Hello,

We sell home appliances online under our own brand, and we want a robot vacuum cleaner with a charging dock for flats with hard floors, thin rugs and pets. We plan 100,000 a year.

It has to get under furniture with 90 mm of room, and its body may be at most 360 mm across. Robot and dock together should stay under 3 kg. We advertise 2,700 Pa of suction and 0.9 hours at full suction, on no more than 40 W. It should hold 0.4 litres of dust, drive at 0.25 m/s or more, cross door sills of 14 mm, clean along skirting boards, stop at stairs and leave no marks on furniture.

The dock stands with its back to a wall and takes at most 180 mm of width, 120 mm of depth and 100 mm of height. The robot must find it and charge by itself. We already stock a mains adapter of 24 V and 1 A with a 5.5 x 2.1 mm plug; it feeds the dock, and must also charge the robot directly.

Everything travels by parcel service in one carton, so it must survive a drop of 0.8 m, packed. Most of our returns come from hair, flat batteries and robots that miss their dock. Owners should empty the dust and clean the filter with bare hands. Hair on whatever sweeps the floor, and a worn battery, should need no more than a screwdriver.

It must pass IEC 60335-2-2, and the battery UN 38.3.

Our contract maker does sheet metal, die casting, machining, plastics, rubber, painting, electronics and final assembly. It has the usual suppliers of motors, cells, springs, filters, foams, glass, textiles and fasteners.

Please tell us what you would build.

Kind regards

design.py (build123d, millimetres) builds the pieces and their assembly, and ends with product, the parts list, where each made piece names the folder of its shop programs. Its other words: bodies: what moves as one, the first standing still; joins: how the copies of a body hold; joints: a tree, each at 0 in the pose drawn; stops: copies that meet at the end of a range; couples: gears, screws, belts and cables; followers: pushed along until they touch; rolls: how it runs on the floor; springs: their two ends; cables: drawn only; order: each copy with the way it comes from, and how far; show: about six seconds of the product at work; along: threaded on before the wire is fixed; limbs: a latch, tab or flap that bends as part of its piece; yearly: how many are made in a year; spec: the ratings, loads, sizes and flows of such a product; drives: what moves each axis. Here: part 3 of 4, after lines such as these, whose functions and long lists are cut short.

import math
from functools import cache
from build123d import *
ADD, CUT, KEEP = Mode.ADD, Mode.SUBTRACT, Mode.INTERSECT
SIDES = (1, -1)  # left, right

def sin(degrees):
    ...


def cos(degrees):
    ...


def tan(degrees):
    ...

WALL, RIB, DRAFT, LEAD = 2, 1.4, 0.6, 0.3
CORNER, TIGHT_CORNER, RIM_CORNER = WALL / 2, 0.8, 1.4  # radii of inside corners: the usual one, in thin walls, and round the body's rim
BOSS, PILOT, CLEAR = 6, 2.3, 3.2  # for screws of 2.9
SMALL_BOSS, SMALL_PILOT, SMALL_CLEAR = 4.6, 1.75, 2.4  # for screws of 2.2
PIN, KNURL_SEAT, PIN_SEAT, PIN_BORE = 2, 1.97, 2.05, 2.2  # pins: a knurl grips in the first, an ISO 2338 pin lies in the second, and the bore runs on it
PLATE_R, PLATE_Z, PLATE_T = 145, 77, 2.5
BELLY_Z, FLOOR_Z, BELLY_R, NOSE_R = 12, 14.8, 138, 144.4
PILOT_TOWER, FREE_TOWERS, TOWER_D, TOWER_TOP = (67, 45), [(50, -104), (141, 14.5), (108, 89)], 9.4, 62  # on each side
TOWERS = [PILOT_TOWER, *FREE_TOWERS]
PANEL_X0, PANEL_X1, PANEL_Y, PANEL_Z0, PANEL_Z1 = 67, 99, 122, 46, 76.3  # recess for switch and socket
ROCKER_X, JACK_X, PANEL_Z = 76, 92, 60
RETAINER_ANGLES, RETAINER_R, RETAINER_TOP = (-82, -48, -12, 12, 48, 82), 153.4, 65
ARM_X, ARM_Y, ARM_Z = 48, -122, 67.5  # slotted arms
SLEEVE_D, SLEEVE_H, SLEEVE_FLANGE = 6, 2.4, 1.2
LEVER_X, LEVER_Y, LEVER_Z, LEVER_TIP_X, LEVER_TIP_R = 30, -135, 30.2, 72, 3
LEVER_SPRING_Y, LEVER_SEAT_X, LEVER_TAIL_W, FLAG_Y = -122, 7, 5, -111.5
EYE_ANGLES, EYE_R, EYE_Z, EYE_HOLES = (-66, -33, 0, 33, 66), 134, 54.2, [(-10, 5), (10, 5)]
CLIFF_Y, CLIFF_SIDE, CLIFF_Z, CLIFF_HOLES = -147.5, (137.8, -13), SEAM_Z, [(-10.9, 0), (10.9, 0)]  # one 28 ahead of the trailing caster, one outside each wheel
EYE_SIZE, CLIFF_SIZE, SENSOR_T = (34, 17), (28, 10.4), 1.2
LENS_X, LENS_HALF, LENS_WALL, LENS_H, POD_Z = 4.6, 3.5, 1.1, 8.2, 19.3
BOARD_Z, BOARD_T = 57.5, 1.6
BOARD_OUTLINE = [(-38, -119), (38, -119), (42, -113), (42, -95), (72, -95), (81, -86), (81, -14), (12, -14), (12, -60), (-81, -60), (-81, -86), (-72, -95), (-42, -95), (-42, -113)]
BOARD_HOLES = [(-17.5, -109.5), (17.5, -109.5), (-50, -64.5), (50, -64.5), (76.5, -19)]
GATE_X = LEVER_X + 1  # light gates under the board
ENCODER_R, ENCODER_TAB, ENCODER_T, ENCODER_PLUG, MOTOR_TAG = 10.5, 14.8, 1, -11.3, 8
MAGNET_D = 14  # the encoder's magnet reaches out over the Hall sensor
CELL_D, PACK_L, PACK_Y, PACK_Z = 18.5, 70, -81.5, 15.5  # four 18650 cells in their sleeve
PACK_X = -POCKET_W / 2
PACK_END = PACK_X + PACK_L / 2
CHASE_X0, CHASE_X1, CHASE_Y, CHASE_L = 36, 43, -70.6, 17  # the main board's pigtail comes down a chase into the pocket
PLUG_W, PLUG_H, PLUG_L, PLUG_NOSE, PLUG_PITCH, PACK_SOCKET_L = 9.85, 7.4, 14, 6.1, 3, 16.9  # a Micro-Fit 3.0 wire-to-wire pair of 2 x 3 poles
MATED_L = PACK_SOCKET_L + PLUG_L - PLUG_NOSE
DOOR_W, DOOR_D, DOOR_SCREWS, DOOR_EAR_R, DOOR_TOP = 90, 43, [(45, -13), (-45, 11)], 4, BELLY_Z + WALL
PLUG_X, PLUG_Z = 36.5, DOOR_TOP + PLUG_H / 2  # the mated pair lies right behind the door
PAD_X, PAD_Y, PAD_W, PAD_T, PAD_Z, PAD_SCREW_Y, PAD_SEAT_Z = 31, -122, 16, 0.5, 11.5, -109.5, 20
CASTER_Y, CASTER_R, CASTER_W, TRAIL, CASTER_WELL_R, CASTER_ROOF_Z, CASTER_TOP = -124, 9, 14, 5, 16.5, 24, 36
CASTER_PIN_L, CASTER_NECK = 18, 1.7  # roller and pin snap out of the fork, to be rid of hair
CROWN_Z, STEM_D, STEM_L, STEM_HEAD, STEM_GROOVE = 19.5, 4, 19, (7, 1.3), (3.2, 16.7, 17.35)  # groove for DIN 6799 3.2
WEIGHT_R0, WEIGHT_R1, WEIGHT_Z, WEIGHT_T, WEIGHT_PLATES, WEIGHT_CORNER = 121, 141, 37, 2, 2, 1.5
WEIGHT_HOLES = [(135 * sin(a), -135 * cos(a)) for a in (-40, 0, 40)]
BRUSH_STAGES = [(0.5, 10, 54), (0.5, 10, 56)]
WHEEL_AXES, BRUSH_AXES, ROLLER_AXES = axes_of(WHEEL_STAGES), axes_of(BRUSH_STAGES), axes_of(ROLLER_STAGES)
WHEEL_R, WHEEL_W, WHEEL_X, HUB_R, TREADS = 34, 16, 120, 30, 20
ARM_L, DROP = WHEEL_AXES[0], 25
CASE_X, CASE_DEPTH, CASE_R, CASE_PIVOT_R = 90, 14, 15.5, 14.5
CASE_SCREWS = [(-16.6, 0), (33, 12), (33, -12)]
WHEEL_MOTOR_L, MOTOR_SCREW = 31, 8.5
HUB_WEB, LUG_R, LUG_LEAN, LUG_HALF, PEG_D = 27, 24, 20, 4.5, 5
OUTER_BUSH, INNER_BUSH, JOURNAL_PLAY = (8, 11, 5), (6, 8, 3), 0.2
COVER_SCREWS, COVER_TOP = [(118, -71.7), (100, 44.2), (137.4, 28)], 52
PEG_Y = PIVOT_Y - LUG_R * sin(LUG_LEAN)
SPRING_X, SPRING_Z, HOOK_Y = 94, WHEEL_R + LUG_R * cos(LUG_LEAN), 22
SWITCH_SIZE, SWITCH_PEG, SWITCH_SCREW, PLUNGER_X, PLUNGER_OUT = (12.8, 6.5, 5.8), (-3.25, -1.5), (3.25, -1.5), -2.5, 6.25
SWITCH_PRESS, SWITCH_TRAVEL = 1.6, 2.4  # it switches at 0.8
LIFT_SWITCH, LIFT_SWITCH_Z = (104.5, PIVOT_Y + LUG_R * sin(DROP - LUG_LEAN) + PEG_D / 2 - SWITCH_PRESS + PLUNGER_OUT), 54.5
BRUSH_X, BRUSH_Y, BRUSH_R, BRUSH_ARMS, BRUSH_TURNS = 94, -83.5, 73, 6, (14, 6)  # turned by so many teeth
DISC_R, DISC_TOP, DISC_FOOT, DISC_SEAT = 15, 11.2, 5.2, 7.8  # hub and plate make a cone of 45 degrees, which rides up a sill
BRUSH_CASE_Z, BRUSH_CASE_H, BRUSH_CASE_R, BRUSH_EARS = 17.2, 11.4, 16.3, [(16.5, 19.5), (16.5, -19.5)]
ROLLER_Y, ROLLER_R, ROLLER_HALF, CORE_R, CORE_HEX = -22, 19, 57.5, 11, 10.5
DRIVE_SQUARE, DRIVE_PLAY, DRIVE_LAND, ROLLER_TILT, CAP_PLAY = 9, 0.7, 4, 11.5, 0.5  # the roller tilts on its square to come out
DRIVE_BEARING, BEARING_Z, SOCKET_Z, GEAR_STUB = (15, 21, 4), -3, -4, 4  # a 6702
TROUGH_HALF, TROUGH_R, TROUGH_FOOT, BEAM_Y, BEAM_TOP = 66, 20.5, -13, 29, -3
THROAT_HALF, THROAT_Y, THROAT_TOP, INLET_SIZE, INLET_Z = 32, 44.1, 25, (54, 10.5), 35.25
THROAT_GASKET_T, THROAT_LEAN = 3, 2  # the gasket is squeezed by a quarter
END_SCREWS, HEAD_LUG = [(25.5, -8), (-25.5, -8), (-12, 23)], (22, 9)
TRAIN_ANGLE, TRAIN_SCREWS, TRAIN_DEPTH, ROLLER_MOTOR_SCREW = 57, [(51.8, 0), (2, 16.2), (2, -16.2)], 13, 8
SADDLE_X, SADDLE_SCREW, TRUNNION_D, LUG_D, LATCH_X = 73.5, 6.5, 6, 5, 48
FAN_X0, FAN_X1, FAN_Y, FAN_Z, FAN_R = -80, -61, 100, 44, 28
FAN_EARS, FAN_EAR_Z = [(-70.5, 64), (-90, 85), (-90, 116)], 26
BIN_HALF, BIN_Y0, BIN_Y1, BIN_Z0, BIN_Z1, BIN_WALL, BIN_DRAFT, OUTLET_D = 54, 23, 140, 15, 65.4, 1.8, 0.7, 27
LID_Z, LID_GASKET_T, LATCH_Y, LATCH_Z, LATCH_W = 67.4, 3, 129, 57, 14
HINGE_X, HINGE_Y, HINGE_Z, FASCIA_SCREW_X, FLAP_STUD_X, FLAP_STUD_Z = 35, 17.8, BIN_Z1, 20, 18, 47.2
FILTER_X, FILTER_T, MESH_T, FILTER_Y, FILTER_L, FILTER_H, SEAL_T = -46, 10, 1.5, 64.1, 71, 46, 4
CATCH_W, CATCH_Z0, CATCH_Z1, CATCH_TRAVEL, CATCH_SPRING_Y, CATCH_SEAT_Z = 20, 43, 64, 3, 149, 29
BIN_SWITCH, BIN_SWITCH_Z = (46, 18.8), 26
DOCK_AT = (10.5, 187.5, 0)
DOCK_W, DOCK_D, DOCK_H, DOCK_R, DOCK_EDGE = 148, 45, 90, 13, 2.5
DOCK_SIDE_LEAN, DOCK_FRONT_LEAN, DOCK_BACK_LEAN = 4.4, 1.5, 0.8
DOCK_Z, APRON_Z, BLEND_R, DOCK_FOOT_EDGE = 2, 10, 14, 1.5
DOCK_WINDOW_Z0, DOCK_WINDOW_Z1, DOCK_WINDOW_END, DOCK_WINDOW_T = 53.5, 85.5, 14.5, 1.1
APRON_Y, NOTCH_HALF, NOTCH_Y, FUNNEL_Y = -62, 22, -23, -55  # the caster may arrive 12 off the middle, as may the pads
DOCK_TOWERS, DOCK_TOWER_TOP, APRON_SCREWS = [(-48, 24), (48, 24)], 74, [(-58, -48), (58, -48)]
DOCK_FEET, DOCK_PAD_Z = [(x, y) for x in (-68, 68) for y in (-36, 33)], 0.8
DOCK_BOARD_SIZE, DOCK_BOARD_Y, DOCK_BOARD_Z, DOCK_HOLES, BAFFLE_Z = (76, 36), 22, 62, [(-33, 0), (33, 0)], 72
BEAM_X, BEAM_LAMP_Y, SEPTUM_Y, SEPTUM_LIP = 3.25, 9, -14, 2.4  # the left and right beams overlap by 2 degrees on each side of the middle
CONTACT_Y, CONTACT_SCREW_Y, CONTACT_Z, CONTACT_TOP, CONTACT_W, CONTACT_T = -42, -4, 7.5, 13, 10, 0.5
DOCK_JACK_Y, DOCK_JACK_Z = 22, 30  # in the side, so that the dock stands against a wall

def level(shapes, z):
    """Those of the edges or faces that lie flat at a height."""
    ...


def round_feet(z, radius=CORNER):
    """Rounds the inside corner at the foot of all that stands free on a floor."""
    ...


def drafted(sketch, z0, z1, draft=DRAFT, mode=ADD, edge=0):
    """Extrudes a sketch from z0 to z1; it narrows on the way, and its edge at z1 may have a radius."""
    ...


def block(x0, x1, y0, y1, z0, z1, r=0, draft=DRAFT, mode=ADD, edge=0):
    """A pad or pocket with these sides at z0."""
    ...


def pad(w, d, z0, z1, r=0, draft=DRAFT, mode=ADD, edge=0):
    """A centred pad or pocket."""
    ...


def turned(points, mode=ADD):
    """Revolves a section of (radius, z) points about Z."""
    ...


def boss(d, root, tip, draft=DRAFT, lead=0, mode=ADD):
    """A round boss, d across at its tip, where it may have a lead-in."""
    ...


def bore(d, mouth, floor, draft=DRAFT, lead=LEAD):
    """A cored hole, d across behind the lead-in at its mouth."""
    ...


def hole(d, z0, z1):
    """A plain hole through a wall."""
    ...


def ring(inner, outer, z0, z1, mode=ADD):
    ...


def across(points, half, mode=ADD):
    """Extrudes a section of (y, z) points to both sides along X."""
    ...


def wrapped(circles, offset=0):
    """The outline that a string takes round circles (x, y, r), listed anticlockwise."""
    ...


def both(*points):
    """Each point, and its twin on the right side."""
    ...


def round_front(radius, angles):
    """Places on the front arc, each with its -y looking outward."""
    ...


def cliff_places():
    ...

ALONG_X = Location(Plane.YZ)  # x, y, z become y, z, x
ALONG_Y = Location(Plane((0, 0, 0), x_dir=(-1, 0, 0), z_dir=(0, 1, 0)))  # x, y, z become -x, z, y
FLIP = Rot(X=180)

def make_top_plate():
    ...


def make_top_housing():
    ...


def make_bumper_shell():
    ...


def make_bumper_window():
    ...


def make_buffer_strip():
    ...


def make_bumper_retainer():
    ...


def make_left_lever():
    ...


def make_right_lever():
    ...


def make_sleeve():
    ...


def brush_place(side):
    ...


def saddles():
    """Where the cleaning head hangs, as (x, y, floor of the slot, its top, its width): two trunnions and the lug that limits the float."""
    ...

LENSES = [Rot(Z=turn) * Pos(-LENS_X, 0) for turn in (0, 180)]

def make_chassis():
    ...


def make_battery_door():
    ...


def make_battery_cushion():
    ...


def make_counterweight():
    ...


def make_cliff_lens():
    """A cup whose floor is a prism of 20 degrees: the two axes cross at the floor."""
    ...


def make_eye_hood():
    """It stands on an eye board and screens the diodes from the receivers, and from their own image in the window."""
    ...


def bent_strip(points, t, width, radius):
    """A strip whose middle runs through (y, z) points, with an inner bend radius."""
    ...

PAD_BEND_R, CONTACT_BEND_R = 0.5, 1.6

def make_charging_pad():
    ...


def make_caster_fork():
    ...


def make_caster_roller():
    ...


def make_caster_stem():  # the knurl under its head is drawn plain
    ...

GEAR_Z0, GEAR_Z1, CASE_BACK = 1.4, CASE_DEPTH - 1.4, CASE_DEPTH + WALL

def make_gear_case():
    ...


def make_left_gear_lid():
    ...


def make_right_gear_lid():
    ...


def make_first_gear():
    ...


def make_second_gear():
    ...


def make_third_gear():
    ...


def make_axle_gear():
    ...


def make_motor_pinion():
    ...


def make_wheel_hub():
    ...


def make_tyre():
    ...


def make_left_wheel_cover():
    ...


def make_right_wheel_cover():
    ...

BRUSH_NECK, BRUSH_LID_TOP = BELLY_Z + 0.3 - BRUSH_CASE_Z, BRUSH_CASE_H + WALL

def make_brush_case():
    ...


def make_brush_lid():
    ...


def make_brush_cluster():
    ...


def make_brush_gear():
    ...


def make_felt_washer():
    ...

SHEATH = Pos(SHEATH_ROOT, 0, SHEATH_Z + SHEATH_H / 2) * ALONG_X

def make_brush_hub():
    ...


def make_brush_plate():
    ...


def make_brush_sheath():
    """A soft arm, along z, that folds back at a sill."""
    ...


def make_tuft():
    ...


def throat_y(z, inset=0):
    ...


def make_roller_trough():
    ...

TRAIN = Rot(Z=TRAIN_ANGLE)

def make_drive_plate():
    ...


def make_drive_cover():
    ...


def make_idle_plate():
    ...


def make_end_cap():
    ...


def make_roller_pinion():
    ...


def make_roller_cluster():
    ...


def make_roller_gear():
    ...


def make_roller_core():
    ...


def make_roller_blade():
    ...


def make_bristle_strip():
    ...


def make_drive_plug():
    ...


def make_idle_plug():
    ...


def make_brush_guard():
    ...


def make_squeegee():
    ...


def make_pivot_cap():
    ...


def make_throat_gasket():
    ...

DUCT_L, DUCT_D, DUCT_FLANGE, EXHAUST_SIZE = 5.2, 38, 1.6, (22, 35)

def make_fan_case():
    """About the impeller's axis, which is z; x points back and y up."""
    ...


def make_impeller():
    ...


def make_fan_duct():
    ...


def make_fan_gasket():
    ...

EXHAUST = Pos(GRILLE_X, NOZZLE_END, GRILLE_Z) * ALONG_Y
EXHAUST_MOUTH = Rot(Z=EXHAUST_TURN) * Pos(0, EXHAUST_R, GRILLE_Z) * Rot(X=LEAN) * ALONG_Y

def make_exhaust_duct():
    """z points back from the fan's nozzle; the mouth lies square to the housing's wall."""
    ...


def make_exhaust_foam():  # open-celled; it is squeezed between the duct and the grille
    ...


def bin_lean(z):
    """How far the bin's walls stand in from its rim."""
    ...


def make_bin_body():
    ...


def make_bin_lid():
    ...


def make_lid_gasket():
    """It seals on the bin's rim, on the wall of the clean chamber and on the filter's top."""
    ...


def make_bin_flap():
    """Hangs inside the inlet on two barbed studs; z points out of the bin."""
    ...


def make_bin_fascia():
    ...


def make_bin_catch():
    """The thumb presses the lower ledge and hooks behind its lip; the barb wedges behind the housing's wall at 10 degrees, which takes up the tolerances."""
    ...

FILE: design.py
def filter_frame(t):
    block(0, FILTER_L, 0, FILTER_H, 0, t, draft=0)
    block(2, FILTER_L - 2, 2, FILTER_H - 2, 0, t, draft=0, mode=CUT)


def make_filter():
    folds = 36
    zigzag = [(1.5 + k * (FILTER_L - 3) / folds, 0.4 + (k % 2) * (FILTER_T - 2.4)) for k in range(folds + 1)]
    with BuildPart() as part:
        filter_frame(FILTER_T)
        with BuildSketch(Plane.XZ.offset(-1)):
            Polygon(*zigzag, *[(x, z + 1.6) for x, z in zigzag[::-1]], align=None)
        extrude(amount=2 - FILTER_H)
    return part.part


def make_mesh():
    with BuildPart() as part:
        filter_frame(MESH_T)
        block(1, FILTER_L - 1, 1, FILTER_H - 1, 0, 0.3, draft=0)
        with Locations((FILTER_L / 3, 0), (2 * FILTER_L / 3, 0)):
            block(-1, 1, 1, FILTER_H - 1, 0, MESH_T, draft=0)
        block(FILTER_L / 3, 2 * FILTER_L / 3, FILTER_H - 5, FILTER_H - 3.5, 0, 14, draft=0)  # pull tab
    return part.part


def make_filter_seal():
    with BuildPart() as part:
        block(-SEAL_T, FILTER_L + SEAL_T, -SEAL_T, FILTER_H, 1, FILTER_T - 2, draft=0)
        block(0, FILTER_L, 0, FILTER_H, 0, FILTER_T, draft=0, mode=CUT)
    return part.part


# ---------------------------------------------------------------- dock

def dock_plan(z, inset=0, front=None):
    """The tower's outline at a height; front moves its front edge forward."""
    down = DOCK_H - z
    half, y1 = DOCK_W / 2 + down * tan(DOCK_SIDE_LEAN) - inset, DOCK_D + down * tan(DOCK_BACK_LEAN) - inset
    y0 = (-down * tan(DOCK_FRONT_LEAN) if front is None else front) + inset
    with BuildSketch(Plane.XY.offset(z)) as outline:
        with Locations((0, (y0 + y1) / 2)):
            RectangleRounded(2 * half, y1 - y0, DOCK_R - inset)
    return outline.sketch


@cache
def dock_tower(inset):
    with BuildPart() as part:
        loft([dock_plan(APRON_Z + BLEND_R, inset), dock_plan(DOCK_H - max(inset, 0), inset)], ruled=True)
    return part.part


def dock_notch(inset):
    """Room for the caster, with a funnel of 45 degrees."""
    half, knee = NOTCH_HALF + inset, FUNNEL_Y + inset * tan(22.5)
    side = [(half + 15, knee - 15), (half, knee), (half, NOTCH_Y + inset)]
    with BuildSketch() as outline:
        Polygon(*side, *[(-x, y) for x, y in side[::-1]], align=None)
        fillet(outline.vertices().group_by(Axis.Y)[-1], 10 + inset)
    return outline.sketch


@cache
def dock_form(inset):
    """Tower, blend and apron as one body, or the room in them."""
    top, foot = APRON_Z + BLEND_R, -(DOCK_H - APRON_Z - BLEND_R) * tan(DOCK_FRONT_LEAN) - BLEND_R
    with BuildPart() as part:
        add(dock_tower(inset))
        fillet(part.edges().group_by(Axis.Z)[-1], DOCK_EDGE - inset)
        loft([dock_plan(top - (BLEND_R + inset) * cos(a) / cos(15), inset, foot + BLEND_R * sin(a)) for a in range(15, 91, 15)])
        loft([dock_plan(DOCK_Z, inset, APRON_Y), dock_plan(APRON_Z - inset, inset, APRON_Y + 3)], ruled=True)
        if inset == 0:
            fillet(part.edges().group_by(Axis.Z)[0], DOCK_FOOT_EDGE)
        drafted(dock_notch(inset), APRON_Z + 1, 0, 2, CUT)
    return part.part


def pane_outline(gap):
    """The window's outline from the side, drawn right across the dock."""
    z0, z1, end, spread = DOCK_WINDOW_Z0 + gap, DOCK_WINDOW_Z1 - gap, DOCK_WINDOW_END - gap, 0.4
    with BuildPart() as part:
        with BuildSketch(Plane.YZ) as side:
            Polygon((-10, z0 - spread), (end, z0), (end, z1), (-10, z1 + spread), align=None)
            for k, r in ((0, 8), (-1, 3)):
                fillet(side.vertices().group_by(Axis.X)[-1].sort_by(Axis.Y)[k], r)
        extrude(amount=DOCK_W, both=True)
    return part.part


def dock_pane(gap, sunk, proud):
    with BuildPart() as part:
        add(dock_tower(-proud))
        add(dock_tower(sunk), mode=CUT)
        add(pane_outline(gap), mode=KEEP)
    return part.part


def dock_room():
    """The inside; under the apron its corners are round, as far back as the blend."""
    blend = Plane.XZ.offset(BLEND_R - WALL)
    with BuildPart() as part:
        add(dock_form(WALL))
        split(bisect_by=blend, keep=Keep.TOP)
        fillet(level(part.edges(), APRON_Z - WALL).sort_by(Axis.Y)[:-1], CORNER)
        add(dock_form(WALL).split(blend, Keep.BOTTOM))
    return part.part


def make_dock_body():
    roof = DOCK_H - WALL
    with BuildPart() as part:
        add(dock_form(0))
        add(dock_room(), mode=CUT)
        add(dock_pane(0, DOCK_WINDOW_T, 1), mode=CUT)
        with Locations(ALONG_Y):  # port for the beams
            block(-45, 45, DOCK_WINDOW_Z0 + 5, DOCK_WINDOW_Z1 - 5, -5, 5, 3, 0, CUT)
        with Locations(ALONG_X * Pos(DOCK_JACK_Y, DOCK_JACK_Z)):  # hole for the socket
            hole(8.4, -DOCK_W / 2, -DOCK_W)
        with Locations(*DOCK_TOWERS):
            boss(BOSS, roof, DOCK_TOWER_TOP, lead=LEAD)
            bore(PILOT, DOCK_TOWER_TOP, roof)
        with Locations(*[(x, y + DOCK_BOARD_Y) for x, y in DOCK_HOLES]):
            boss(SMALL_BOSS, roof, BAFFLE_Z + 1.5)
            bore(SMALL_PILOT, BAFFLE_Z + 1.5, roof - 2)
        with Locations(*APRON_SCREWS):
            boss(SMALL_BOSS, APRON_Z - WALL, DOCK_Z + WALL)
            bore(SMALL_PILOT, DOCK_Z + WALL, APRON_Z - 1)
        with Locations(*both((PAD_X, CONTACT_Y))):
            pad(CONTACT_W + 1, 16, APRON_Z - WALL - 1, APRON_Z + 1, draft=0, mode=CUT)
    return part.part


def make_dock_window():
    with BuildPart() as part:
        add(dock_pane(0.15, DOCK_WINDOW_T - 0.05, 0))
    return part.part


def make_dock_base():
    top, edge = DOCK_Z + WALL, WALL + 0.4
    with BuildPart() as part:
        extrude(dock_plan(DOCK_Z, edge, APRON_Y + 0.8), WALL)
        drafted(dock_notch(edge), DOCK_Z, top, 0, CUT)
        with Locations((0, 24)):
            pad(2 * DOCK_TOWERS[1][0], RIB, top, top + 6)
        with Locations(*DOCK_TOWERS):
            boss(9.4, top, DOCK_TOWER_TOP + 1)
            bore(7.6, DOCK_Z, DOCK_TOWER_TOP - WALL)
            hole(CLEAR, DOCK_TOWER_TOP - WALL, DOCK_TOWER_TOP)
            hole(BOSS + 0.2, DOCK_TOWER_TOP, DOCK_TOWER_TOP + 1)
        with Locations(*APRON_SCREWS):
            hole(SMALL_CLEAR, DOCK_Z, top)
        with Locations(*both((PAD_X, CONTACT_SCREW_Y))):
            pad(CONTACT_W + 1, SMALL_BOSS, top, CONTACT_Z)
            with Locations(*both((CONTACT_W / 2 + 0.8, 0))):
                pad(1.3, SMALL_BOSS, top, CONTACT_Z + 1.5)
            bore(SMALL_PILOT, CONTACT_Z, DOCK_Z + 1)
        boss(SMALL_BOSS, DOCK_Z, DOCK_PAD_Z, 0)  # pad for the sprue
    return part.part


def make_baffle():  # a septum ends the left and the right beam at the middle; the wide beam's diode stands before it
    (w, d), low = DOCK_BOARD_SIZE, DOCK_BOARD_Z + BOARD_T
    with BuildPart() as part:
        block(-w / 2, w / 2, -d / 2, BEAM_LAMP_Y + 4, BAFFLE_Z, BAFFLE_Z + 1.5, 2, 0)
        block(-RIB / 2, RIB / 2, SEPTUM_Y, BEAM_LAMP_Y + 2.5, BAFFLE_Z, low)
        for y, half in ((SEPTUM_Y, SEPTUM_LIP), (BEAM_LAMP_Y + 2.5, 7)):
            block(-half, half, y - RIB / 2, y + RIB / 2, BAFFLE_Z, low)
        with Locations(*DOCK_HOLES):
            boss(5.4, BAFFLE_Z, low)
        round_feet(BAFFLE_Z, RIB / 2)
        with Locations(*DOCK_HOLES):
            bore(SMALL_CLEAR + 0.2, low, BAFFLE_Z + 1.5)
    return part.part


HUMP = (CONTACT_TOP - CONTACT_T - CONTACT_Z) / tan(60)
CONTACT_LINE = [(y, z + CONTACT_T / 2) for y, z in ((CONTACT_SCREW_Y + 9, CONTACT_Z), (CONTACT_Y + 3 + HUMP, CONTACT_Z), (CONTACT_Y + 3, CONTACT_TOP - CONTACT_T), (CONTACT_Y - 3, CONTACT_TOP - CONTACT_T), (CONTACT_Y - 3 - HUMP, CONTACT_Z), (CONTACT_Y - 12, CONTACT_Z))]


def make_dock_contact():  # its tail presses up against the apron
    with BuildPart() as part:
        bent_strip(CONTACT_LINE, CONTACT_T, CONTACT_W, CONTACT_BEND_R)
        with Locations((0, CONTACT_SCREW_Y)):
            hole(SMALL_CLEAR, CONTACT_Z - 1, CONTACT_Z + 1)
    return part.part


# ---------------------------------------------------------------- bare boards

def small_board(size, t, holes):
    with BuildPart() as part:
        pad(*size, 0, t, 1, 0)
        with Locations(*holes):
            hole(SMALL_CLEAR, 0, t)
    return part.part


def make_eye_board():
    return small_board(EYE_SIZE, SENSOR_T, EYE_HOLES)


def make_cliff_board():
    return small_board(CLIFF_SIZE, SENSOR_T, CLIFF_HOLES)


def make_dock_board():
    return small_board(DOCK_BOARD_SIZE, BOARD_T, DOCK_HOLES)


def make_main_board():
    with BuildPart() as part:
        with BuildSketch() as outline:
            Polygon(*BOARD_OUTLINE, align=None)
            fillet(outline.vertices(), 1.5)
            with Locations(*BOARD_HOLES):
                Circle(CLEAR / 2, mode=CUT)
        extrude(amount=BOARD_T)
    return part.part


def make_encoder_board():
    with BuildPart() as part:
        with BuildSketch():
            add(wrapped([(0, 0, ENCODER_R), (2 - ENCODER_TAB, 5, 2), (2 - ENCODER_TAB, -5, 2)]))
            Circle(3.3, mode=CUT)
            with Locations((0, MOTOR_TAG), (0, -MOTOR_TAG)):
                Circle(0.8, mode=CUT)
        extrude(amount=ENCODER_T)
    return part.part


# ---------------------------------------------------------------- bought parts

def screw(d, length, head, height, point):
    """A pan head screw with a cross recess."""
    with BuildPart() as part:
        turned([(0, -length), (0.1 * d if point else 0.38 * d, -length), (d / 2, (0.8 if point else 0.12) * d - length), (d / 2, 0), (head / 2, 0), (head / 2, 0.55 * height), (0.33 * head, height), (0, height)])
        with PolarLocations(0, 2, angular_range=180):
            pad(0.5 * head, 0.12 * head, height, 0.45 * height, draft=0, mode=CUT)
    return part.part


@cache
def tapping(d, length):
    return screw(d, length, *{1.9: (3.6, 1.58), 2.2: (4.2, 1.83), 2.9: (5.5, 2.41)}[d], True)


@cache
def machine_screw(d, length):
    return screw(d, length, *{2.5: (5, 2.1), 3: (5.6, 2.4)}[d], False)


@cache
def dowel(d, length):
    with BuildPart() as part:
        turned([(0, 0), (0.4 * d, 0), (d / 2, 0.1 * d), (d / 2, length - 0.1 * d), (0.4 * d, length), (0, length)])
    return part.part


@cache
def tube(inner, outer, length):
    """A bush, washer, bearing ring or coil spring."""
    with BuildPart() as part:
        ring(inner, outer, 0, length)
    return part.part


def motor_can(d, length, nose, shaft, screws, thread, tag):
    with BuildPart() as part:
        boss(d, 0, -length, 0, 0.8)
        fillet(level(part.edges(), 0), 1)  # the drawn can's shoulder
        boss(nose, 0, 1.5, 0, LEAD)
        boss(6.2, -length, -length - 1.4, 0, LEAD)
        hole(d - 6, -3.5, 3 - length)
        hole(shaft + 0.04, 2, -length - 2)
        with Locations((0, screws), (0, -screws)):
            hole(thread, 0, -3.6)
        if tag:
            with Locations((0, tag), (0, -tag)):
                boss(1.5, -length, -length - 2.2, 0)
    return part.part


def motor_rotor(d, length, shaft, out, tail):
    with BuildPart() as part:
        boss(d - 7, -4, 3.5 - length, 0)
        boss(shaft, -4, 2.5, 0)
        boss(shaft + 0.02, 2.5, out, 0, 0.2)  # the knurl is drawn plain, at the size that the pinion leaves of it
        boss(shaft, 3.5 - length, -length - tail, 0, 0.2)
    return part.part


def make_switch_body():
    w, d, h = SWITCH_SIZE
    with BuildPart() as part:
        pad(w, d, -h / 2, h / 2, draft=0)
        with Locations((-5, 0), (0, 0), (5, 0)):
            block(-0.3, 0.3, -d / 2 - 3, -d / 2, -0.6, 0.6, draft=0)
        with Locations(SWITCH_PEG, SWITCH_SCREW):
            hole(2, -h / 2, h / 2)
        block(PLUNGER_X - 0.85, PLUNGER_X + 0.85, PLUNGER_OUT - SWITCH_TRAVEL - 4.1, d / 2, -1.55, 1.55, draft=0, mode=CUT)
    return part.part


def make_switch_plunger():
    with BuildPart() as part:
        block(PLUNGER_X - 0.8, PLUNGER_X + 0.8, PLUNGER_OUT - 4, PLUNGER_OUT, -1.5, 1.5, 0.4, 0)
    return part.part


def make_light_gate():
    with BuildPart() as part:
        pad(6.4, 13.6, 0, -10.8, draft=0)
        pad(8, 5, -3.2, -11, draft=0, mode=CUT)
    return part.part


def make_battery():
    with BuildPart() as part:
        with BuildSketch(Plane.YZ):
            with Locations((0, CELL_D)):
                with GridLocations(CELL_D, CELL_D, 2, 2):
                    Circle(CELL_D / 2 - 0.01)
                Rectangle(CELL_D, 2 * CELL_D - 2)
                Rectangle(2 * CELL_D - 2, CELL_D)
        extrude(amount=PACK_L / 2, both=True)
    return part.part


def plug_noses(grow):
    """A square sleeve round each contact; two with cut corners key the plug."""
    with BuildSketch() as noses:
        with GridLocations(PLUG_PITCH, PLUG_PITCH, 3, 2):
            Rectangle(2.4 + 2 * grow, 2.4 + 2 * grow)
        chamfer([corner for nose in noses.faces().group_by(Axis.X)[1] for corner in nose.vertices().group_by(Axis.Y)[0]], 0.6)
    return noses.sketch


def make_pack_socket():  # socket and plug are drawn without their crimp contacts
    top = PLUG_H / 2
    with BuildPart() as part:
        pad(PLUG_W, PLUG_H, 0, -PACK_SOCKET_L, draft=0)
        drafted(plug_noses(0.05), 0, -PLUG_NOSE - 0.2, 0, CUT)
        across([(top, -0.5), (top + 1.4, -3), (top + 1.4, -3.8), (top, -3.8)], 0.7)  # the ramp that the latch hooks behind
    return part.part


def make_pack_plug():
    top, back = PLUG_H / 2, PLUG_L - PLUG_NOSE
    with BuildPart() as part:
        pad(PLUG_W, PLUG_H, 0, back, draft=0)
        drafted(plug_noses(0), 0, -PLUG_NOSE, 0)
        latch = [(0, 1), (1.6, 1), (1.6, -4), (0.6, -4), (0.6, -4.8), (2.6, -PLUG_NOSE), (2.6, 3), (3.5, back), (2.3, back), (1.6, 2), (0, 2)]  # a thumb on its tail rocks the hook free
        across([(top + y, z) for y, z in latch], 1.7)
    return part.part


def make_ring_terminal():
    with BuildPart() as part:
        ring(SMALL_CLEAR, 4.6, 0, 0.5)
        block(1.6, 8, -1.1, 1.1, 0, 0.5, draft=0)
        with Locations(Pos(Z=1.1) * ALONG_X):
            ring(1.3, 2.1, 4, 8)
    return part.part


def make_rocker():
    with BuildPart() as part:
        pad(21, 15, 0, 2, draft=0)
        pad(19, 12.7, 0, -11, draft=0)
        with Locations(*both((3.5, 0))):
            pad(0.8, 4.8, -11, -17.1, draft=0)
        with Locations(Rot(Z=90)):
            across([(-8.3, 2), (8.3, 2), (8.3, 5.1), (0, 3.4), (-8.3, 3.1)], 5)
    return part.part


def make_jack():
    with BuildPart() as part:
        turned([(0, -13), (3.25, -13), (3.25, -8), (4, -8), (4, 0), (5, 0), (5, 2), (0, 2)])
        ring(2.1, 5.6, -7, 2, CUT)
    return part.part


def make_jack_nut():
    with BuildPart() as part:
        with BuildSketch():
            RegularPolygon(6.5, 6, major_radius=False)
            Circle(4, mode=CUT)
        extrude(amount=4)
    return part.part


def make_e_clip():
    with BuildPart() as part:
        ring(3.2, 7, 0, 0.6)
        block(0, 4, -1.35, 1.35, 0, 0.6, draft=0, mode=CUT)
    return part.part


def make_grommet():
    with BuildPart() as part:
        ring(4.9, 9.5, -2.5, 2.5)
        ring(7, 10, -1, 1, CUT)
    return part.part


def make_foot():
    with BuildPart() as part:
        turned([(0, 0), (5, 0), (4.2, -DOCK_Z), (0, -DOCK_Z)])
    return part.part


# ---------------------------------------------------------------- places

def frame_at(x, y, z, x_dir, z_dir):
    return Location(Plane((x, y, z), x_dir=x_dir, z_dir=z_dir))


ARMS = [frame_at(side * CASE_X, 0, WHEEL_R, (0, -1, 0), (side, 0, 0)) for side in SIDES]
WHEEL_MOTORS = [arm * Pos(ARM_L, 0, CASE_BACK) * FLIP for arm in ARMS]
ENCODERS = [arm * Pos(ARM_L, 0, CASE_BACK + WHEEL_MOTOR_L) for arm in ARMS]
LIFT_SWITCHES = [Pos(side * LIFT_SWITCH[0], LIFT_SWITCH[1], LIFT_SWITCH_Z + SWITCH_SIZE[2] / 2) * Rot(Z=180) * Rot(Y=90 + 90 * side) for side in SIDES]
BRUSH_CASES = [brush_place(side) for side in SIDES]
BRUSH_MOTORS = [case * Pos(BRUSH_AXES[0], 0, BRUSH_LID_TOP) * FLIP for case in BRUSH_CASES]
BRUSHES = [Pos(side * BRUSH_X, BRUSH_Y) * Rot(Z=turn * 360 / BRUSH_STAGES[-1][2]) for side, turn in zip(SIDES, BRUSH_TURNS)]
HEAD = Pos(0, ROLLER_Y, ROLLER_R)
DRIVE_END, ROLLER_MIDDLE, IDLE_END = [frame_at(x, ROLLER_Y, ROLLER_R, (0, -1, 0), (-1, 0, 0)) for x in (-TROUGH_HALF, 0, TROUGH_HALF)]
ROLLER_MOTOR = DRIVE_END * TRAIN * Pos(ROLLER_AXES[0], 0)
THROAT = Pos(0, ROLLER_Y + throat_y(INLET_Z - ROLLER_R), INLET_Z) * Rot(X=THROAT_LEAN) * ALONG_Y
FAN, FILTER = Pos(FAN_X0, FAN_Y, FAN_Z) * ALONG_X, Pos(FILTER_X, FILTER_Y, BIN_Z1 - FILTER_H) * ALONG_X
FLAP = Pos(0, BIN_Y0 + BIN_WALL + bin_lean(FLAP_STUD_Z), FLAP_STUD_Z) * Rot(X=90 + BIN_DRAFT)
BIN_SENSOR = Pos(*BIN_SWITCH, BIN_SWITCH_Z + SWITCH_SIZE[2] / 2)
BIN_PRESS = BIN_SWITCH[1] + PLUNGER_OUT - BIN_Y0 - bin_lean(BIN_SWITCH_Z + SWITCH_SIZE[2] / 2 + 1.5)
CASTER, DOCK = Pos(0, CASTER_Y), Pos(*DOCK_AT)
CASTER_AXLE = CASTER * Pos(0, -TRAIL, CASTER_R) * ALONG_X
EYES = [place * Pos(Z=EYE_Z) for place in round_front(EYE_R, EYE_ANGLES)]
CLIFFS = [place * Pos(Z=CLIFF_Z) for place in cliff_places()]
PAD_TERMINALS = [Pos(side * PAD_X, PAD_SCREW_Y, PAD_SEAT_Z + PAD_T) * Rot(Z=90 - 90 * side) for side in SIDES]
PACK_PLUG = Pos(PLUG_X, PACK_Y - MATED_L / 2 + PACK_SOCKET_L, PLUG_Z) * ALONG_Y
JACKS = [Pos(JACK_X, PANEL_Y, PANEL_Z) * ALONG_Y, DOCK * Pos(-DOCK_W / 2 - (DOCK_H - DOCK_JACK_Z) * tan(DOCK_SIDE_LEAN), DOCK_JACK_Y, DOCK_JACK_Z) * Rot(Y=DOCK_SIDE_LEAN - 90)]

# Motors as (can's diameter, length, nose, shaft, screws from the axis, thread, tags from the axis): sizes 370, 500 and 380, the last brushless, with leads in place of tags
WHEEL_MOTOR_SIZE = (24.4, WHEEL_MOTOR_L, 6.4, 2, MOTOR_SCREW, 3, MOTOR_TAG)
BRUSH_MOTOR_SIZE = (32, 19.5, 6.4, 2, MOTOR_SCREW, 2.5, 12)
ROLLER_MOTOR_SIZE = (27.7, 38, 10, 2.3, ROLLER_MOTOR_SCREW, 2.5, 0)

# Coil springs as (wire, outer diameter, active coils, free length, fitted length)
SPRING_START = HOOK_Y + 2.4
WHEEL_SPRING = (0.8, 7, 40, 48, round(SPRING_START + 3.05 - PEG_Y, 1))  # 13.9 N, which is 6.4 N at the tyre
LEVER_SPRING = (0.5, 5, 11, 27, LEVER_X - LEVER_TAIL_W / 2 - LEVER_SEAT_X)  # the two push the bumper out with 2.3 N
CATCH_SPRING = (0.5, 5, 9, 18, CATCH_Z0 - CATCH_SEAT_Z)


def coil(spring):
    return tube(spring[1] - 2 * spring[0], spring[1], spring[4])


def make_wheel_spring():
    wire, outer, _, _, length = WHEEL_SPRING
    loop = (outer - wire) / 2
    with BuildPart() as part:
        ring(outer - 2 * wire, outer, 1.6 * loop, length - 1.6 * loop)
        with Locations(Pos(Z=loop) * Rot(X=90), Pos(Z=length - loop) * Rot(X=90)):
            Torus(loop, wire / 2)
        pad(outer + 1, outer + 1, 0, length, draft=0, mode=KEEP)  # the fitted length runs to the middle of each hook's wire
    return part.part


def copies(part, places):
    return [place * part for place in places]


def at_height(points, z, turn=Location()):
    return [Pos(x, y, z) * turn for x, y in points]


def on_each(places, *inner):
    return [place * spot for place in places for spot in inner]


def motor_screws(size, wall):
    return [Pos(0, side * size[4], wall) for side in SIDES]


if __name__ == "__main__":
    assembly = Compound(children=[
        Location() * make_chassis(),  # Chassis-1
        Location() * make_top_housing(),  # Top housing-1

        Pos(Z=PLATE_Z) * make_top_plate(),  # Top plate-1
        *copies(tapping(2.9, 9.5), at_height(both(*TOWERS), TOWER_TOP - WALL, FLIP)),  # Housing screw
        Pos(ROCKER_X, PANEL_Y, PANEL_Z) * ALONG_Y * Rot(Z=90) * make_rocker(),  # Rocker switch-1
        *copies(make_jack(), JACKS),  # Charge socket
        *copies(make_jack_nut(), on_each(JACKS, Pos(Z=-WALL - 4.05))),  # Socket nut
        Location() * make_bumper_shell(),  # Bumper shell-1
        Location() * make_bumper_window(),  # Bumper window-1
        Location() * make_buffer_strip(),  # Buffer strip-1
        Location() * make_bumper_retainer(),  # Bumper retainer-1
        *copies(tapping(2.2, 9.5), on_each(round_front(RETAINER_R, RETAINER_ANGLES), Pos(Z=RETAINER_TOP - WALL) * FLIP)),  # Retainer screw
        Pos(LEVER_X, LEVER_Y, LEVER_Z) * make_left_lever(),  # Left lever-1
        Pos(-LEVER_X, LEVER_Y, LEVER_Z) * make_right_lever(),  # Right lever-1
        *copies(coil(LEVER_SPRING), [Pos(side * LEVER_SEAT_X, LEVER_SPRING_Y, LEVER_Z + 1) * Rot(Y=90 * side) for side in SIDES]),  # Lever spring
        *copies(make_sleeve(), sleeves := at_height(both((LEVER_X, LEVER_Y)), LEVER_Z - 0.2) + at_height(both((ARM_X, ARM_Y)), ARM_Z + WALL + 0.2, FLIP)),  # Sleeve
        *copies(tapping(2.9, 9.5), on_each(sleeves, Pos(Z=SLEEVE_H + SLEEVE_FLANGE))),  # Sleeve screw
        Pos(Z=BOARD_Z) * make_main_board(),  # Main board-1
        *copies(make_light_gate(), at_height(both((GATE_X, FLAG_Y)), BOARD_Z)),  # Light gate
        *copies(tapping(2.9, 9.5), at_height(BOARD_HOLES, BOARD_Z + BOARD_T)),  # Board screw
        *copies(make_eye_board(), EYES),  # Eye board
        *copies(make_eye_hood(), on_each(EYES, Pos(Z=SENSOR_T))),  # Eye hood
        *copies(tapping(2.2, 16), on_each(EYES, *at_height(EYE_HOLES, 0, FLIP))),  # Eye screw
        *copies(make_cliff_lens(), on_each(CLIFFS, *[lens * Pos(Z=-LENS_H) for lens in LENSES])),  # Cliff lens
        *copies(make_cliff_board(), CLIFFS),  # Cliff board
        *copies(tapping(2.2, 6.5), on_each(CLIFFS, Pos(*CLIFF_HOLES[1], SENSOR_T))),  # Cliff screw
        *copies(make_charging_pad(), at_height(both((PAD_X, PAD_Y)), 0)),  # Charging pad
        *copies(make_ring_terminal(), PAD_TERMINALS),  # Ring terminal
        *copies(tapping(2.2, 6.5), on_each(PAD_TERMINALS, Pos(Z=0.5))),  # Pad screw
        Pos(PACK_X, PACK_Y, PACK_Z) * make_battery(),  # Battery-1
        PACK_PLUG * make_pack_socket(),  # Pack socket-1
        PACK_PLUG * make_pack_plug(),  # Pack plug-1
        *copies(make_counterweight(), [Pos(Z=WEIGHT_Z + k * WEIGHT_T) for k in range(WEIGHT_PLATES)]),  # Counterweight
        *copies(tapping(2.9, 13), at_height(WEIGHT_HOLES, WEIGHT_Z + WEIGHT_PLATES * WEIGHT_T)),  # Weight screw
        Pos(PACK_X, PACK_Y, DOOR_TOP) * make_battery_cushion(),  # Battery cushion-1
        Pos(0, PACK_Y, BELLY_Z) * make_battery_door(),  # Battery door-1
        *copies(tapping(2.2, 6.5), on_each([Pos(0, PACK_Y)], *at_height(DOOR_SCREWS, BELLY_Z, FLIP))),  # Door screw
        CASTER * make_caster_fork(),  # Caster fork-1
        CASTER * Pos(Z=CROWN_Z) * make_caster_stem(),  # Caster stem-1
        CASTER * Pos(Z=CASTER_ROOF_Z - 0.8) * tube(4.3, 9, 0.8),  # Caster washer-1
        CASTER * Pos(Z=CROWN_Z + STEM_GROOVE[1] + 0.02) * make_e_clip(),  # Caster clip-1
        CASTER_AXLE * make_caster_roller(),  # Caster roller-1
        CASTER_AXLE * Pos(Z=-CASTER_PIN_L / 2) * dowel(PIN, CASTER_PIN_L),  # Caster axle-1
        *copies(make_gear_case(), ARMS),  # Gear case
        ARMS[0] * make_left_gear_lid(),  # Left gear lid-1
        ARMS[1] * make_right_gear_lid(),  # Right gear lid-1
        *copies(tapping(2.2, 9.5), on_each(ARMS, *at_height(CASE_SCREWS, -WALL, FLIP))),  # Lid screw
        *copies(motor_can(*WHEEL_MOTOR_SIZE), WHEEL_MOTORS),  # Wheel motor
        *copies(motor_rotor(*WHEEL_MOTOR_SIZE[:2], 2, 7.5, 5.4), WHEEL_MOTORS),  # Wheel rotor
        *copies(machine_screw(3, 5), on_each(WHEEL_MOTORS, *motor_screws(WHEEL_MOTOR_SIZE, WALL))),  # Wheel motor screw
        *copies(make_motor_pinion(), on_each(WHEEL_MOTORS + BRUSH_MOTORS, Pos(Z=2.9))),  # Motor pinion
        *copies(make_encoder_board(), ENCODERS),  # Encoder board
        *copies(tube(1.98, MAGNET_D, 2), on_each(ENCODERS, Pos(Z=3.2))),  # Encoder magnet
        *copies(dowel(PIN, 16), on_each(ARMS, *[Pos(x, 0, -1) for x in WHEEL_AXES[1:-1]])),  # Gear pin
        *copies(make_first_gear(), on_each(ARMS, Pos(WHEEL_AXES[1], 0))),  # First gear
        *copies(make_second_gear(), on_each(ARMS, Pos(WHEEL_AXES[2], 0))),  # Second gear
        *copies(make_third_gear(), on_each(ARMS, Pos(WHEEL_AXES[3], 0))),  # Third gear
        *copies(make_axle_gear(), ARMS),  # Axle gear
        *copies(tube(*OUTER_BUSH), on_each(ARMS, Pos(Z=CASE_DEPTH))),  # Outer bush
        *copies(tube(*INNER_BUSH), on_each(ARMS, Pos(Z=-1))),  # Inner bush
        *copies(make_wheel_hub(), ARMS),  # Wheel hub
        *copies(make_tyre(), ARMS),  # Tyre
        *copies(tapping(2.9, 9.5), on_each(ARMS, Pos(Z=HUB_WEB + WALL))),  # Wheel screw
        Location() * make_left_wheel_cover(),  # Left wheel cover-1
        Location() * make_right_wheel_cover(),  # Right wheel cover-1
        *copies(tapping(2.9, 9.5), at_height(both(*COVER_SCREWS), WHEEL_R + WALL)),  # Cover screw
        *copies(make_wheel_spring(), at_height(both((SPRING_X, SPRING_START)), SPRING_Z, ALONG_Y * FLIP * Rot(Z=90))),  # Wheel spring
        *copies(make_switch_body(), [*LIFT_SWITCHES, BIN_SENSOR]),  # Microswitch
        *copies(make_switch_plunger(), [*LIFT_SWITCHES, BIN_SENSOR * Pos(Y=-BIN_PRESS)]),  # Plunger
        *copies(tapping(1.9, 10), at_height(both((LIFT_SWITCH[0] - SWITCH_SCREW[0], LIFT_SWITCH[1] - SWITCH_SCREW[1])), LIFT_SWITCH_Z + SWITCH_SIZE[2]) + [BIN_SENSOR * Pos(*SWITCH_SCREW, SWITCH_SIZE[2] / 2)]),  # Switch screw
        *copies(make_brush_case(), BRUSH_CASES),  # Brush case
        *copies(make_brush_lid(), BRUSH_CASES),  # Brush lid
        *copies(tapping(2.2, 9.5), on_each(BRUSH_CASES, *at_height(BRUSH_EARS, BRUSH_LID_TOP))),  # Brush case screw
        *copies(motor_can(*BRUSH_MOTOR_SIZE), BRUSH_MOTORS),  # Brush motor
        *copies(motor_rotor(*BRUSH_MOTOR_SIZE[:2], 2, 7.5, 1), BRUSH_MOTORS),  # Brush rotor
        *copies(machine_screw(2.5, 5), on_each(BRUSH_MOTORS, *motor_screws(BRUSH_MOTOR_SIZE, WALL))),  # Brush motor screw
        *copies(dowel(PIN, 12), on_each(BRUSH_CASES, Pos(BRUSH_AXES[1], 0, 0.2))),  # Brush pin
        *copies(make_brush_cluster(), on_each(BRUSH_CASES, Pos(BRUSH_AXES[1], 0))),  # Brush cluster
        *copies(make_brush_gear(), on_each(BRUSHES, Pos(Z=BRUSH_CASE_Z))),  # Brush gear
        *copies(make_felt_washer(), on_each(BRUSHES, Pos(Z=DISC_TOP))),  # Felt washer
        *copies(make_brush_hub(), BRUSHES),  # Brush hub
        *copies(make_brush_plate(), BRUSHES),  # Brush plate
        *copies(make_tuft(), tufts := on_each(BRUSHES, *[Rot(Z=k * 360 / BRUSH_ARMS) for k in range(BRUSH_ARMS)])),  # Tuft
        *copies(make_brush_sheath(), on_each(tufts, SHEATH)),  # Brush sheath
        *copies(tapping(2.2, 6.5), on_each(BRUSHES, Pos(Z=DISC_SEAT - 1.2) * FLIP)),  # Brush screw
        HEAD * make_roller_trough(),  # Roller trough-1
        DRIVE_END * make_drive_plate(),  # Drive plate-1
        DRIVE_END * TRAIN * make_drive_cover(),  # Drive cover-1
        IDLE_END * make_idle_plate(),  # Idle plate-1
        *copies(tapping(2.2, 6.5), on_each([DRIVE_END], *at_height(END_SCREWS, WALL)) + on_each([IDLE_END], *at_height(END_SCREWS, -WALL, FLIP))),  # End screw
        *copies(tapping(2.2, 6.5), on_each([DRIVE_END * TRAIN], *at_height(TRAIN_SCREWS, TRAIN_DEPTH + 1.6))),  # Drive cover screw
        ROLLER_MOTOR * motor_can(*ROLLER_MOTOR_SIZE),  # Roller motor-1
        ROLLER_MOTOR * motor_rotor(*ROLLER_MOTOR_SIZE[:2], 2.3, 12, 1),  # Roller rotor-1
        *copies(machine_screw(2.5, 5), on_each([ROLLER_MOTOR], *motor_screws(ROLLER_MOTOR_SIZE, WALL))),  # Roller motor screw
        ROLLER_MOTOR * make_roller_pinion(),  # Roller pinion-1
        DRIVE_END * TRAIN * Pos(ROLLER_AXES[1], 0) * dowel(PIN, 14),  # Roller pin-1
        DRIVE_END * TRAIN * Pos(ROLLER_AXES[1], 0) * make_roller_cluster(),  # Roller cluster-1
        DRIVE_END * TRAIN * make_roller_gear(),  # Roller gear-1
        DRIVE_END * Pos(Z=BEARING_Z) * tube(18.2, *DRIVE_BEARING[1:]),  # Drive outer ring-1
        DRIVE_END * Pos(Z=BEARING_Z) * tube(DRIVE_BEARING[0], 17.8, DRIVE_BEARING[2]),  # Drive inner ring-1
        ROLLER_MIDDLE * TRAIN * make_roller_core(),  # Roller core-1
        *copies(make_roller_blade(), on_each([ROLLER_MIDDLE * TRAIN], Rot(Z=0), Rot(Z=180))),  # Roller blade
        *copies(make_bristle_strip(), on_each([ROLLER_MIDDLE * TRAIN], Rot(Z=90), Rot(Z=270))),  # Bristle strip
        ROLLER_MIDDLE * TRAIN * Pos(Z=ROLLER_HALF) * make_drive_plug(),  # Drive plug-1
        ROLLER_MIDDLE * TRAIN * Pos(Z=-ROLLER_HALF) * FLIP * make_idle_plug(),  # Idle plug-1
        IDLE_END * Pos(Z=CAP_PLAY - 1.1) * dowel(3, 10),  # Idle pin-1
        IDLE_END * Pos(Z=CAP_PLAY - 1) * tube(4.7, 7, 3),  # Idle outer ring-1
        IDLE_END * Pos(Z=CAP_PLAY - 1) * tube(3, 4.3, 3),  # Idle inner ring-1
        IDLE_END * make_end_cap(),  # End cap-1
        HEAD * make_brush_guard(),  # Brush guard-1
        HEAD * make_squeegee(),  # Squeegee-1
        THROAT * make_throat_gasket(),  # Throat gasket-1
        *copies(make_pivot_cap(), caps := [Pos(x, y, top) for x, y, _, top, _ in saddles()]),  # Pivot cap
        *copies(tapping(2.2, 6.5), on_each(caps, Pos(0, SADDLE_SCREW, WALL), Pos(0, -SADDLE_SCREW, WALL))),  # Cap screw
        FAN * make_fan_case(),  # Fan-1
        FAN * make_impeller(),  # Impeller-1
        *copies(make_grommet(), at_height(FAN_EARS, FAN_EAR_Z)),  # Grommet
        *copies(tube(2.7, 6, 0.5), at_height(FAN_EARS, FAN_EAR_Z + 2.5)),  # Fan washer
        *copies(tapping(2.2, 6.5), at_height(FAN_EARS, FAN_EAR_Z + 3)),  # Fan screw
        FAN * Pos(Z=FAN_X1 - FAN_X0) * make_fan_duct(),  # Fan duct-1
        FAN * Pos(Z=FAN_X1 - FAN_X0 + DUCT_L) * make_fan_gasket(),  # Fan gasket-1
        EXHAUST * make_exhaust_duct(),  # Exhaust duct-1
        EXHAUST_MOUTH * make_exhaust_foam(),  # Exhaust foam-1
        Location() * make_bin_body(),  # Bin body-1
        Location() * make_bin_lid(),  # Bin lid-1
        Pos(0, (BIN_Y0 + BIN_Y1) / 2 - 0.2, LID_Z - LID_GASKET_T) * make_lid_gasket(),  # Lid gasket-1
        *copies(dowel(PIN, 12), at_height([(side * HINGE_X - 6, HINGE_Y) for side in SIDES], HINGE_Z, ALONG_X)),  # Hinge pin
        FLAP * make_bin_flap(),  # Bin flap-1
        FILTER * make_filter(),  # Filter-1
        FILTER * make_filter_seal(),  # Filter seal-1
        FILTER * Pos(Z=FILTER_T) * make_mesh(),  # Mesh-1
        Location() * make_bin_fascia(),  # Bin fascia-1
        *copies(tapping(2.2, 9.5), at_height(both((FASCIA_SCREW_X, BIN_Y1 - BIN_WALL - bin_lean(INLET_Z))), INLET_Z, Rot(X=90))),  # Fascia screw
        Location() * make_bin_catch(),  # Bin catch-1
        Pos(0, CATCH_SPRING_Y, CATCH_SEAT_Z) * coil(CATCH_SPRING),  # Catch spring-1
        DOCK * make_dock_body(),  # Dock body-1
        DOCK * make_dock_window(),  # Dock window-1
        DOCK * make_dock_base(),  # Dock base-1
        DOCK * Pos(0, DOCK_BOARD_Y) * make_baffle(),  # Baffle-1
        DOCK * Pos(0, DOCK_BOARD_Y, DOCK_BOARD_Z) * make_dock_board(),  # Dock board-1
        *copies(tapping(2.2, 16), on_each([DOCK * Pos(0, DOCK_BOARD_Y)], *at_height(DOCK_HOLES, DOCK_BOARD_Z, FLIP))),  # Baffle screw
        *copies(make_dock_contact(), on_each([DOCK], *at_height(both((PAD_X, 0)), 0))),  # Dock contact
        *copies(tapping(2.2, 4.5), on_each([DOCK], *at_height(both((PAD_X, CONTACT_SCREW_Y)), CONTACT_Z + CONTACT_T))),  # Contact screw
        *copies(tapping(2.9, 9.5), on_each([DOCK], *at_height(DOCK_TOWERS, DOCK_TOWER_TOP - WALL, FLIP))),  # Dock screw
        *copies(tapping(2.2, 6.5), on_each([DOCK], *at_height(APRON_SCREWS, DOCK_Z, FLIP))),  # Apron screw
        *copies(make_foot(), on_each([DOCK], *at_height(DOCK_FEET, DOCK_Z))),  # Dock foot
    ])


# ---------------------------------------------------------------- harness

# Sockets on the main board as (x, y, turn, JST series, poles); sockets that take the same plug have the same pin-out
SOCKETS = {
    "battery": ((CHASE_X0 + CHASE_X1) / 2, CHASE_Y, 90, "XH", 5), "switch": (44, -52, 0, "XH", 4), "jack": (65, -18.5, 0, "XH", 2), "bin": (50, -18, 0, "ZH", 2),
    "fan": (-38, -64.5, 0, "PH", 4), "roller": (-24, -64.5, 0, "PH", 4), "left wheel": (76.5, -34, 90, "PH", 5), "right wheel": (-68, -64.5, 0, "PH", 5),
    "left lift": (77, -46, 90, "ZH", 2), "right lift": (-57.6, -64, 0, "ZH", 2), "pads": (32, -99, 0, "PH", 3),
    "left brush": (68.5, -90, 0, "PH", 2), "right brush": (-68.5, -90, 0, "PH", 2),
    "eye 1": (-77.3, -79, 90, "ZH", 5), "eye 2": (-58.5, -91, 0, "ZH", 5), "eye 3": (0, -115, 0, "ZH", 5), "eye 4": (58.5, -91, 0, "ZH", 5), "eye 5": (77.3, -79, 90, "ZH", 5),
    "cliff 1": (-77.3, -68, 90, "ZH", 3), "cliff 2": (-10, -115, 0, "ZH", 3), "cliff 3": (77.3, -68, 90, "ZH", 3),
}
PITCHES = {"XH": 2.5, "PH": 2, "ZH": 1.5}
COLOURS = ("red", "black", "yellow", "blue", "white")
EYE_PLUG = (0, 5.2)
PIGTAIL_Z = 39.5  # where the pigtail crosses the pocket
DOCK_PLUGS = [(-12, 14), (-24, 14)]  # two poles for the socket, three for the contacts: the robot docks nose first, so its left pad, the plus, comes to -x


def spot(place, x=0, y=0, z=0):
    return [round(v, 2) for v in (place * Pos(x, y, z)).position]


def core(d, colour, corners, body, first):
    """A wire along straight runs with round bends; its first run may be fast to another body."""
    runs = [(b - a).normalized() for a, b in zip(corners, corners[1:])]
    through = [[first or body, corners[0], runs[0]]]
    for corner, before, after in zip(corners[1:], runs, runs[1:]):
        back = 3.2 * d * tan(before.get_angle(after) / 2)
        through += [[body, corner - before * back, before], [body, corner + after * back, after]]
    through.append([body, corners[-1], runs[-1]])
    if first:
        through[1][0] = first
        del through[2:4]
    return {"d": d, "finish": f"{colour} plastic", "through": [[on, [round(v, 2) for v in point], [round(v, 3) for v in way]] for on, point, way in through]}


def lead(d, count, corners, terminals, pins, body="frame", first=None, colours=COLOURS):
    """A bundle of wires that fans out to a row of terminals at its start and to a plug's pins at its end; each row is given by its step."""
    corners = [Vector(*c) for c in corners]
    runs = [(b - a).normalized() for a, b in zip(corners, corners[1:])]
    wires = []
    for k, colour in enumerate(colours[:count]):
        share, radius = k - (count - 1) / 2, 0.53 * d / sin(180 / count) if count > 1 else 0
        out = (runs[0].cross(Vector(*terminals)).cross(runs[0]).normalized() * -radius).rotate(Axis((0, 0, 0), runs[0]), k * 360 / count)
        points = [corners[0] + Vector(*terminals) * share]
        for corner, before, after in zip(corners[1:], runs, runs[1:]):
            mitre = (before + after).normalized()
            points.append(corner + out - before * (out.dot(mitre) / before.dot(mitre)))
            out -= mitre * 2 * out.dot(mitre)
        wires.append(core(d, colour, [*points, corners[-1] + Vector(*pins) * share], body, first))
    return wires


def to_board(socket, d, corners, terminals, z, count=None, shift=0, **more):
    """A lead that ends over its socket on the main board, so many poles off its middle, and goes down into it."""
    x, y, turn, series, poles = SOCKETS[socket]
    pitch = PITCHES[series]
    x, y = x + shift * pitch * cos(turn), y + shift * pitch * sin(turn)
    return lead(d, count or poles, [*corners, (x, y, z), (x, y, BOARD_Z + BOARD_T)], terminals, (pitch * cos(turn), pitch * sin(turn), 0), **more)


def step(place, x=0, y=0):
    return tuple((place * Pos(x, y)).position - place.position)


def pack_leads(d):
    """The main board's pigtail and the pack's lead, each folded into the pocket; unfolded, they bring socket and plug out of the bay."""
    wires, lay, end = [], d + 0.1, MATED_L / 2 - 0.5
    fold = MATED_L / 2 + 3.5 * d
    for k, (colour, column, row) in enumerate([("black", -1, 1), ("black", -1, -1), ("white", 0, 1), ("red", 1, -1), ("red", 1, 1)], -2):
        x, z, lane = PLUG_X + column * PLUG_PITCH, PLUG_Z + row * PLUG_PITCH / 2, PLUG_X + k * lay
        pin, run_z = (SOCKETS["battery"][0], CHASE_Y + k * PITCHES["XH"]), PIGTAIL_Z - k * lay
        outlet = (PACK_Y - CELL_D / 2 - k * lay, PACK_Z + CELL_D)
        pigtail = [(x, PACK_Y - end, z), (lane, PACK_Y - fold, z), (lane, PACK_Y - fold, run_z), (*pin, run_z), (*pin, BOARD_Z)]
        pack_lead = [(PACK_END - 1, *outlet), (lane, *outlet), (lane, PACK_Y + fold, outlet[1]), (lane, PACK_Y + fold, z), (x, PACK_Y + end, z)]
        wires += [core(d, colour, [Vector(*corner) for corner in corners], "frame", None) for corners in (pack_lead, pigtail)]
    return wires
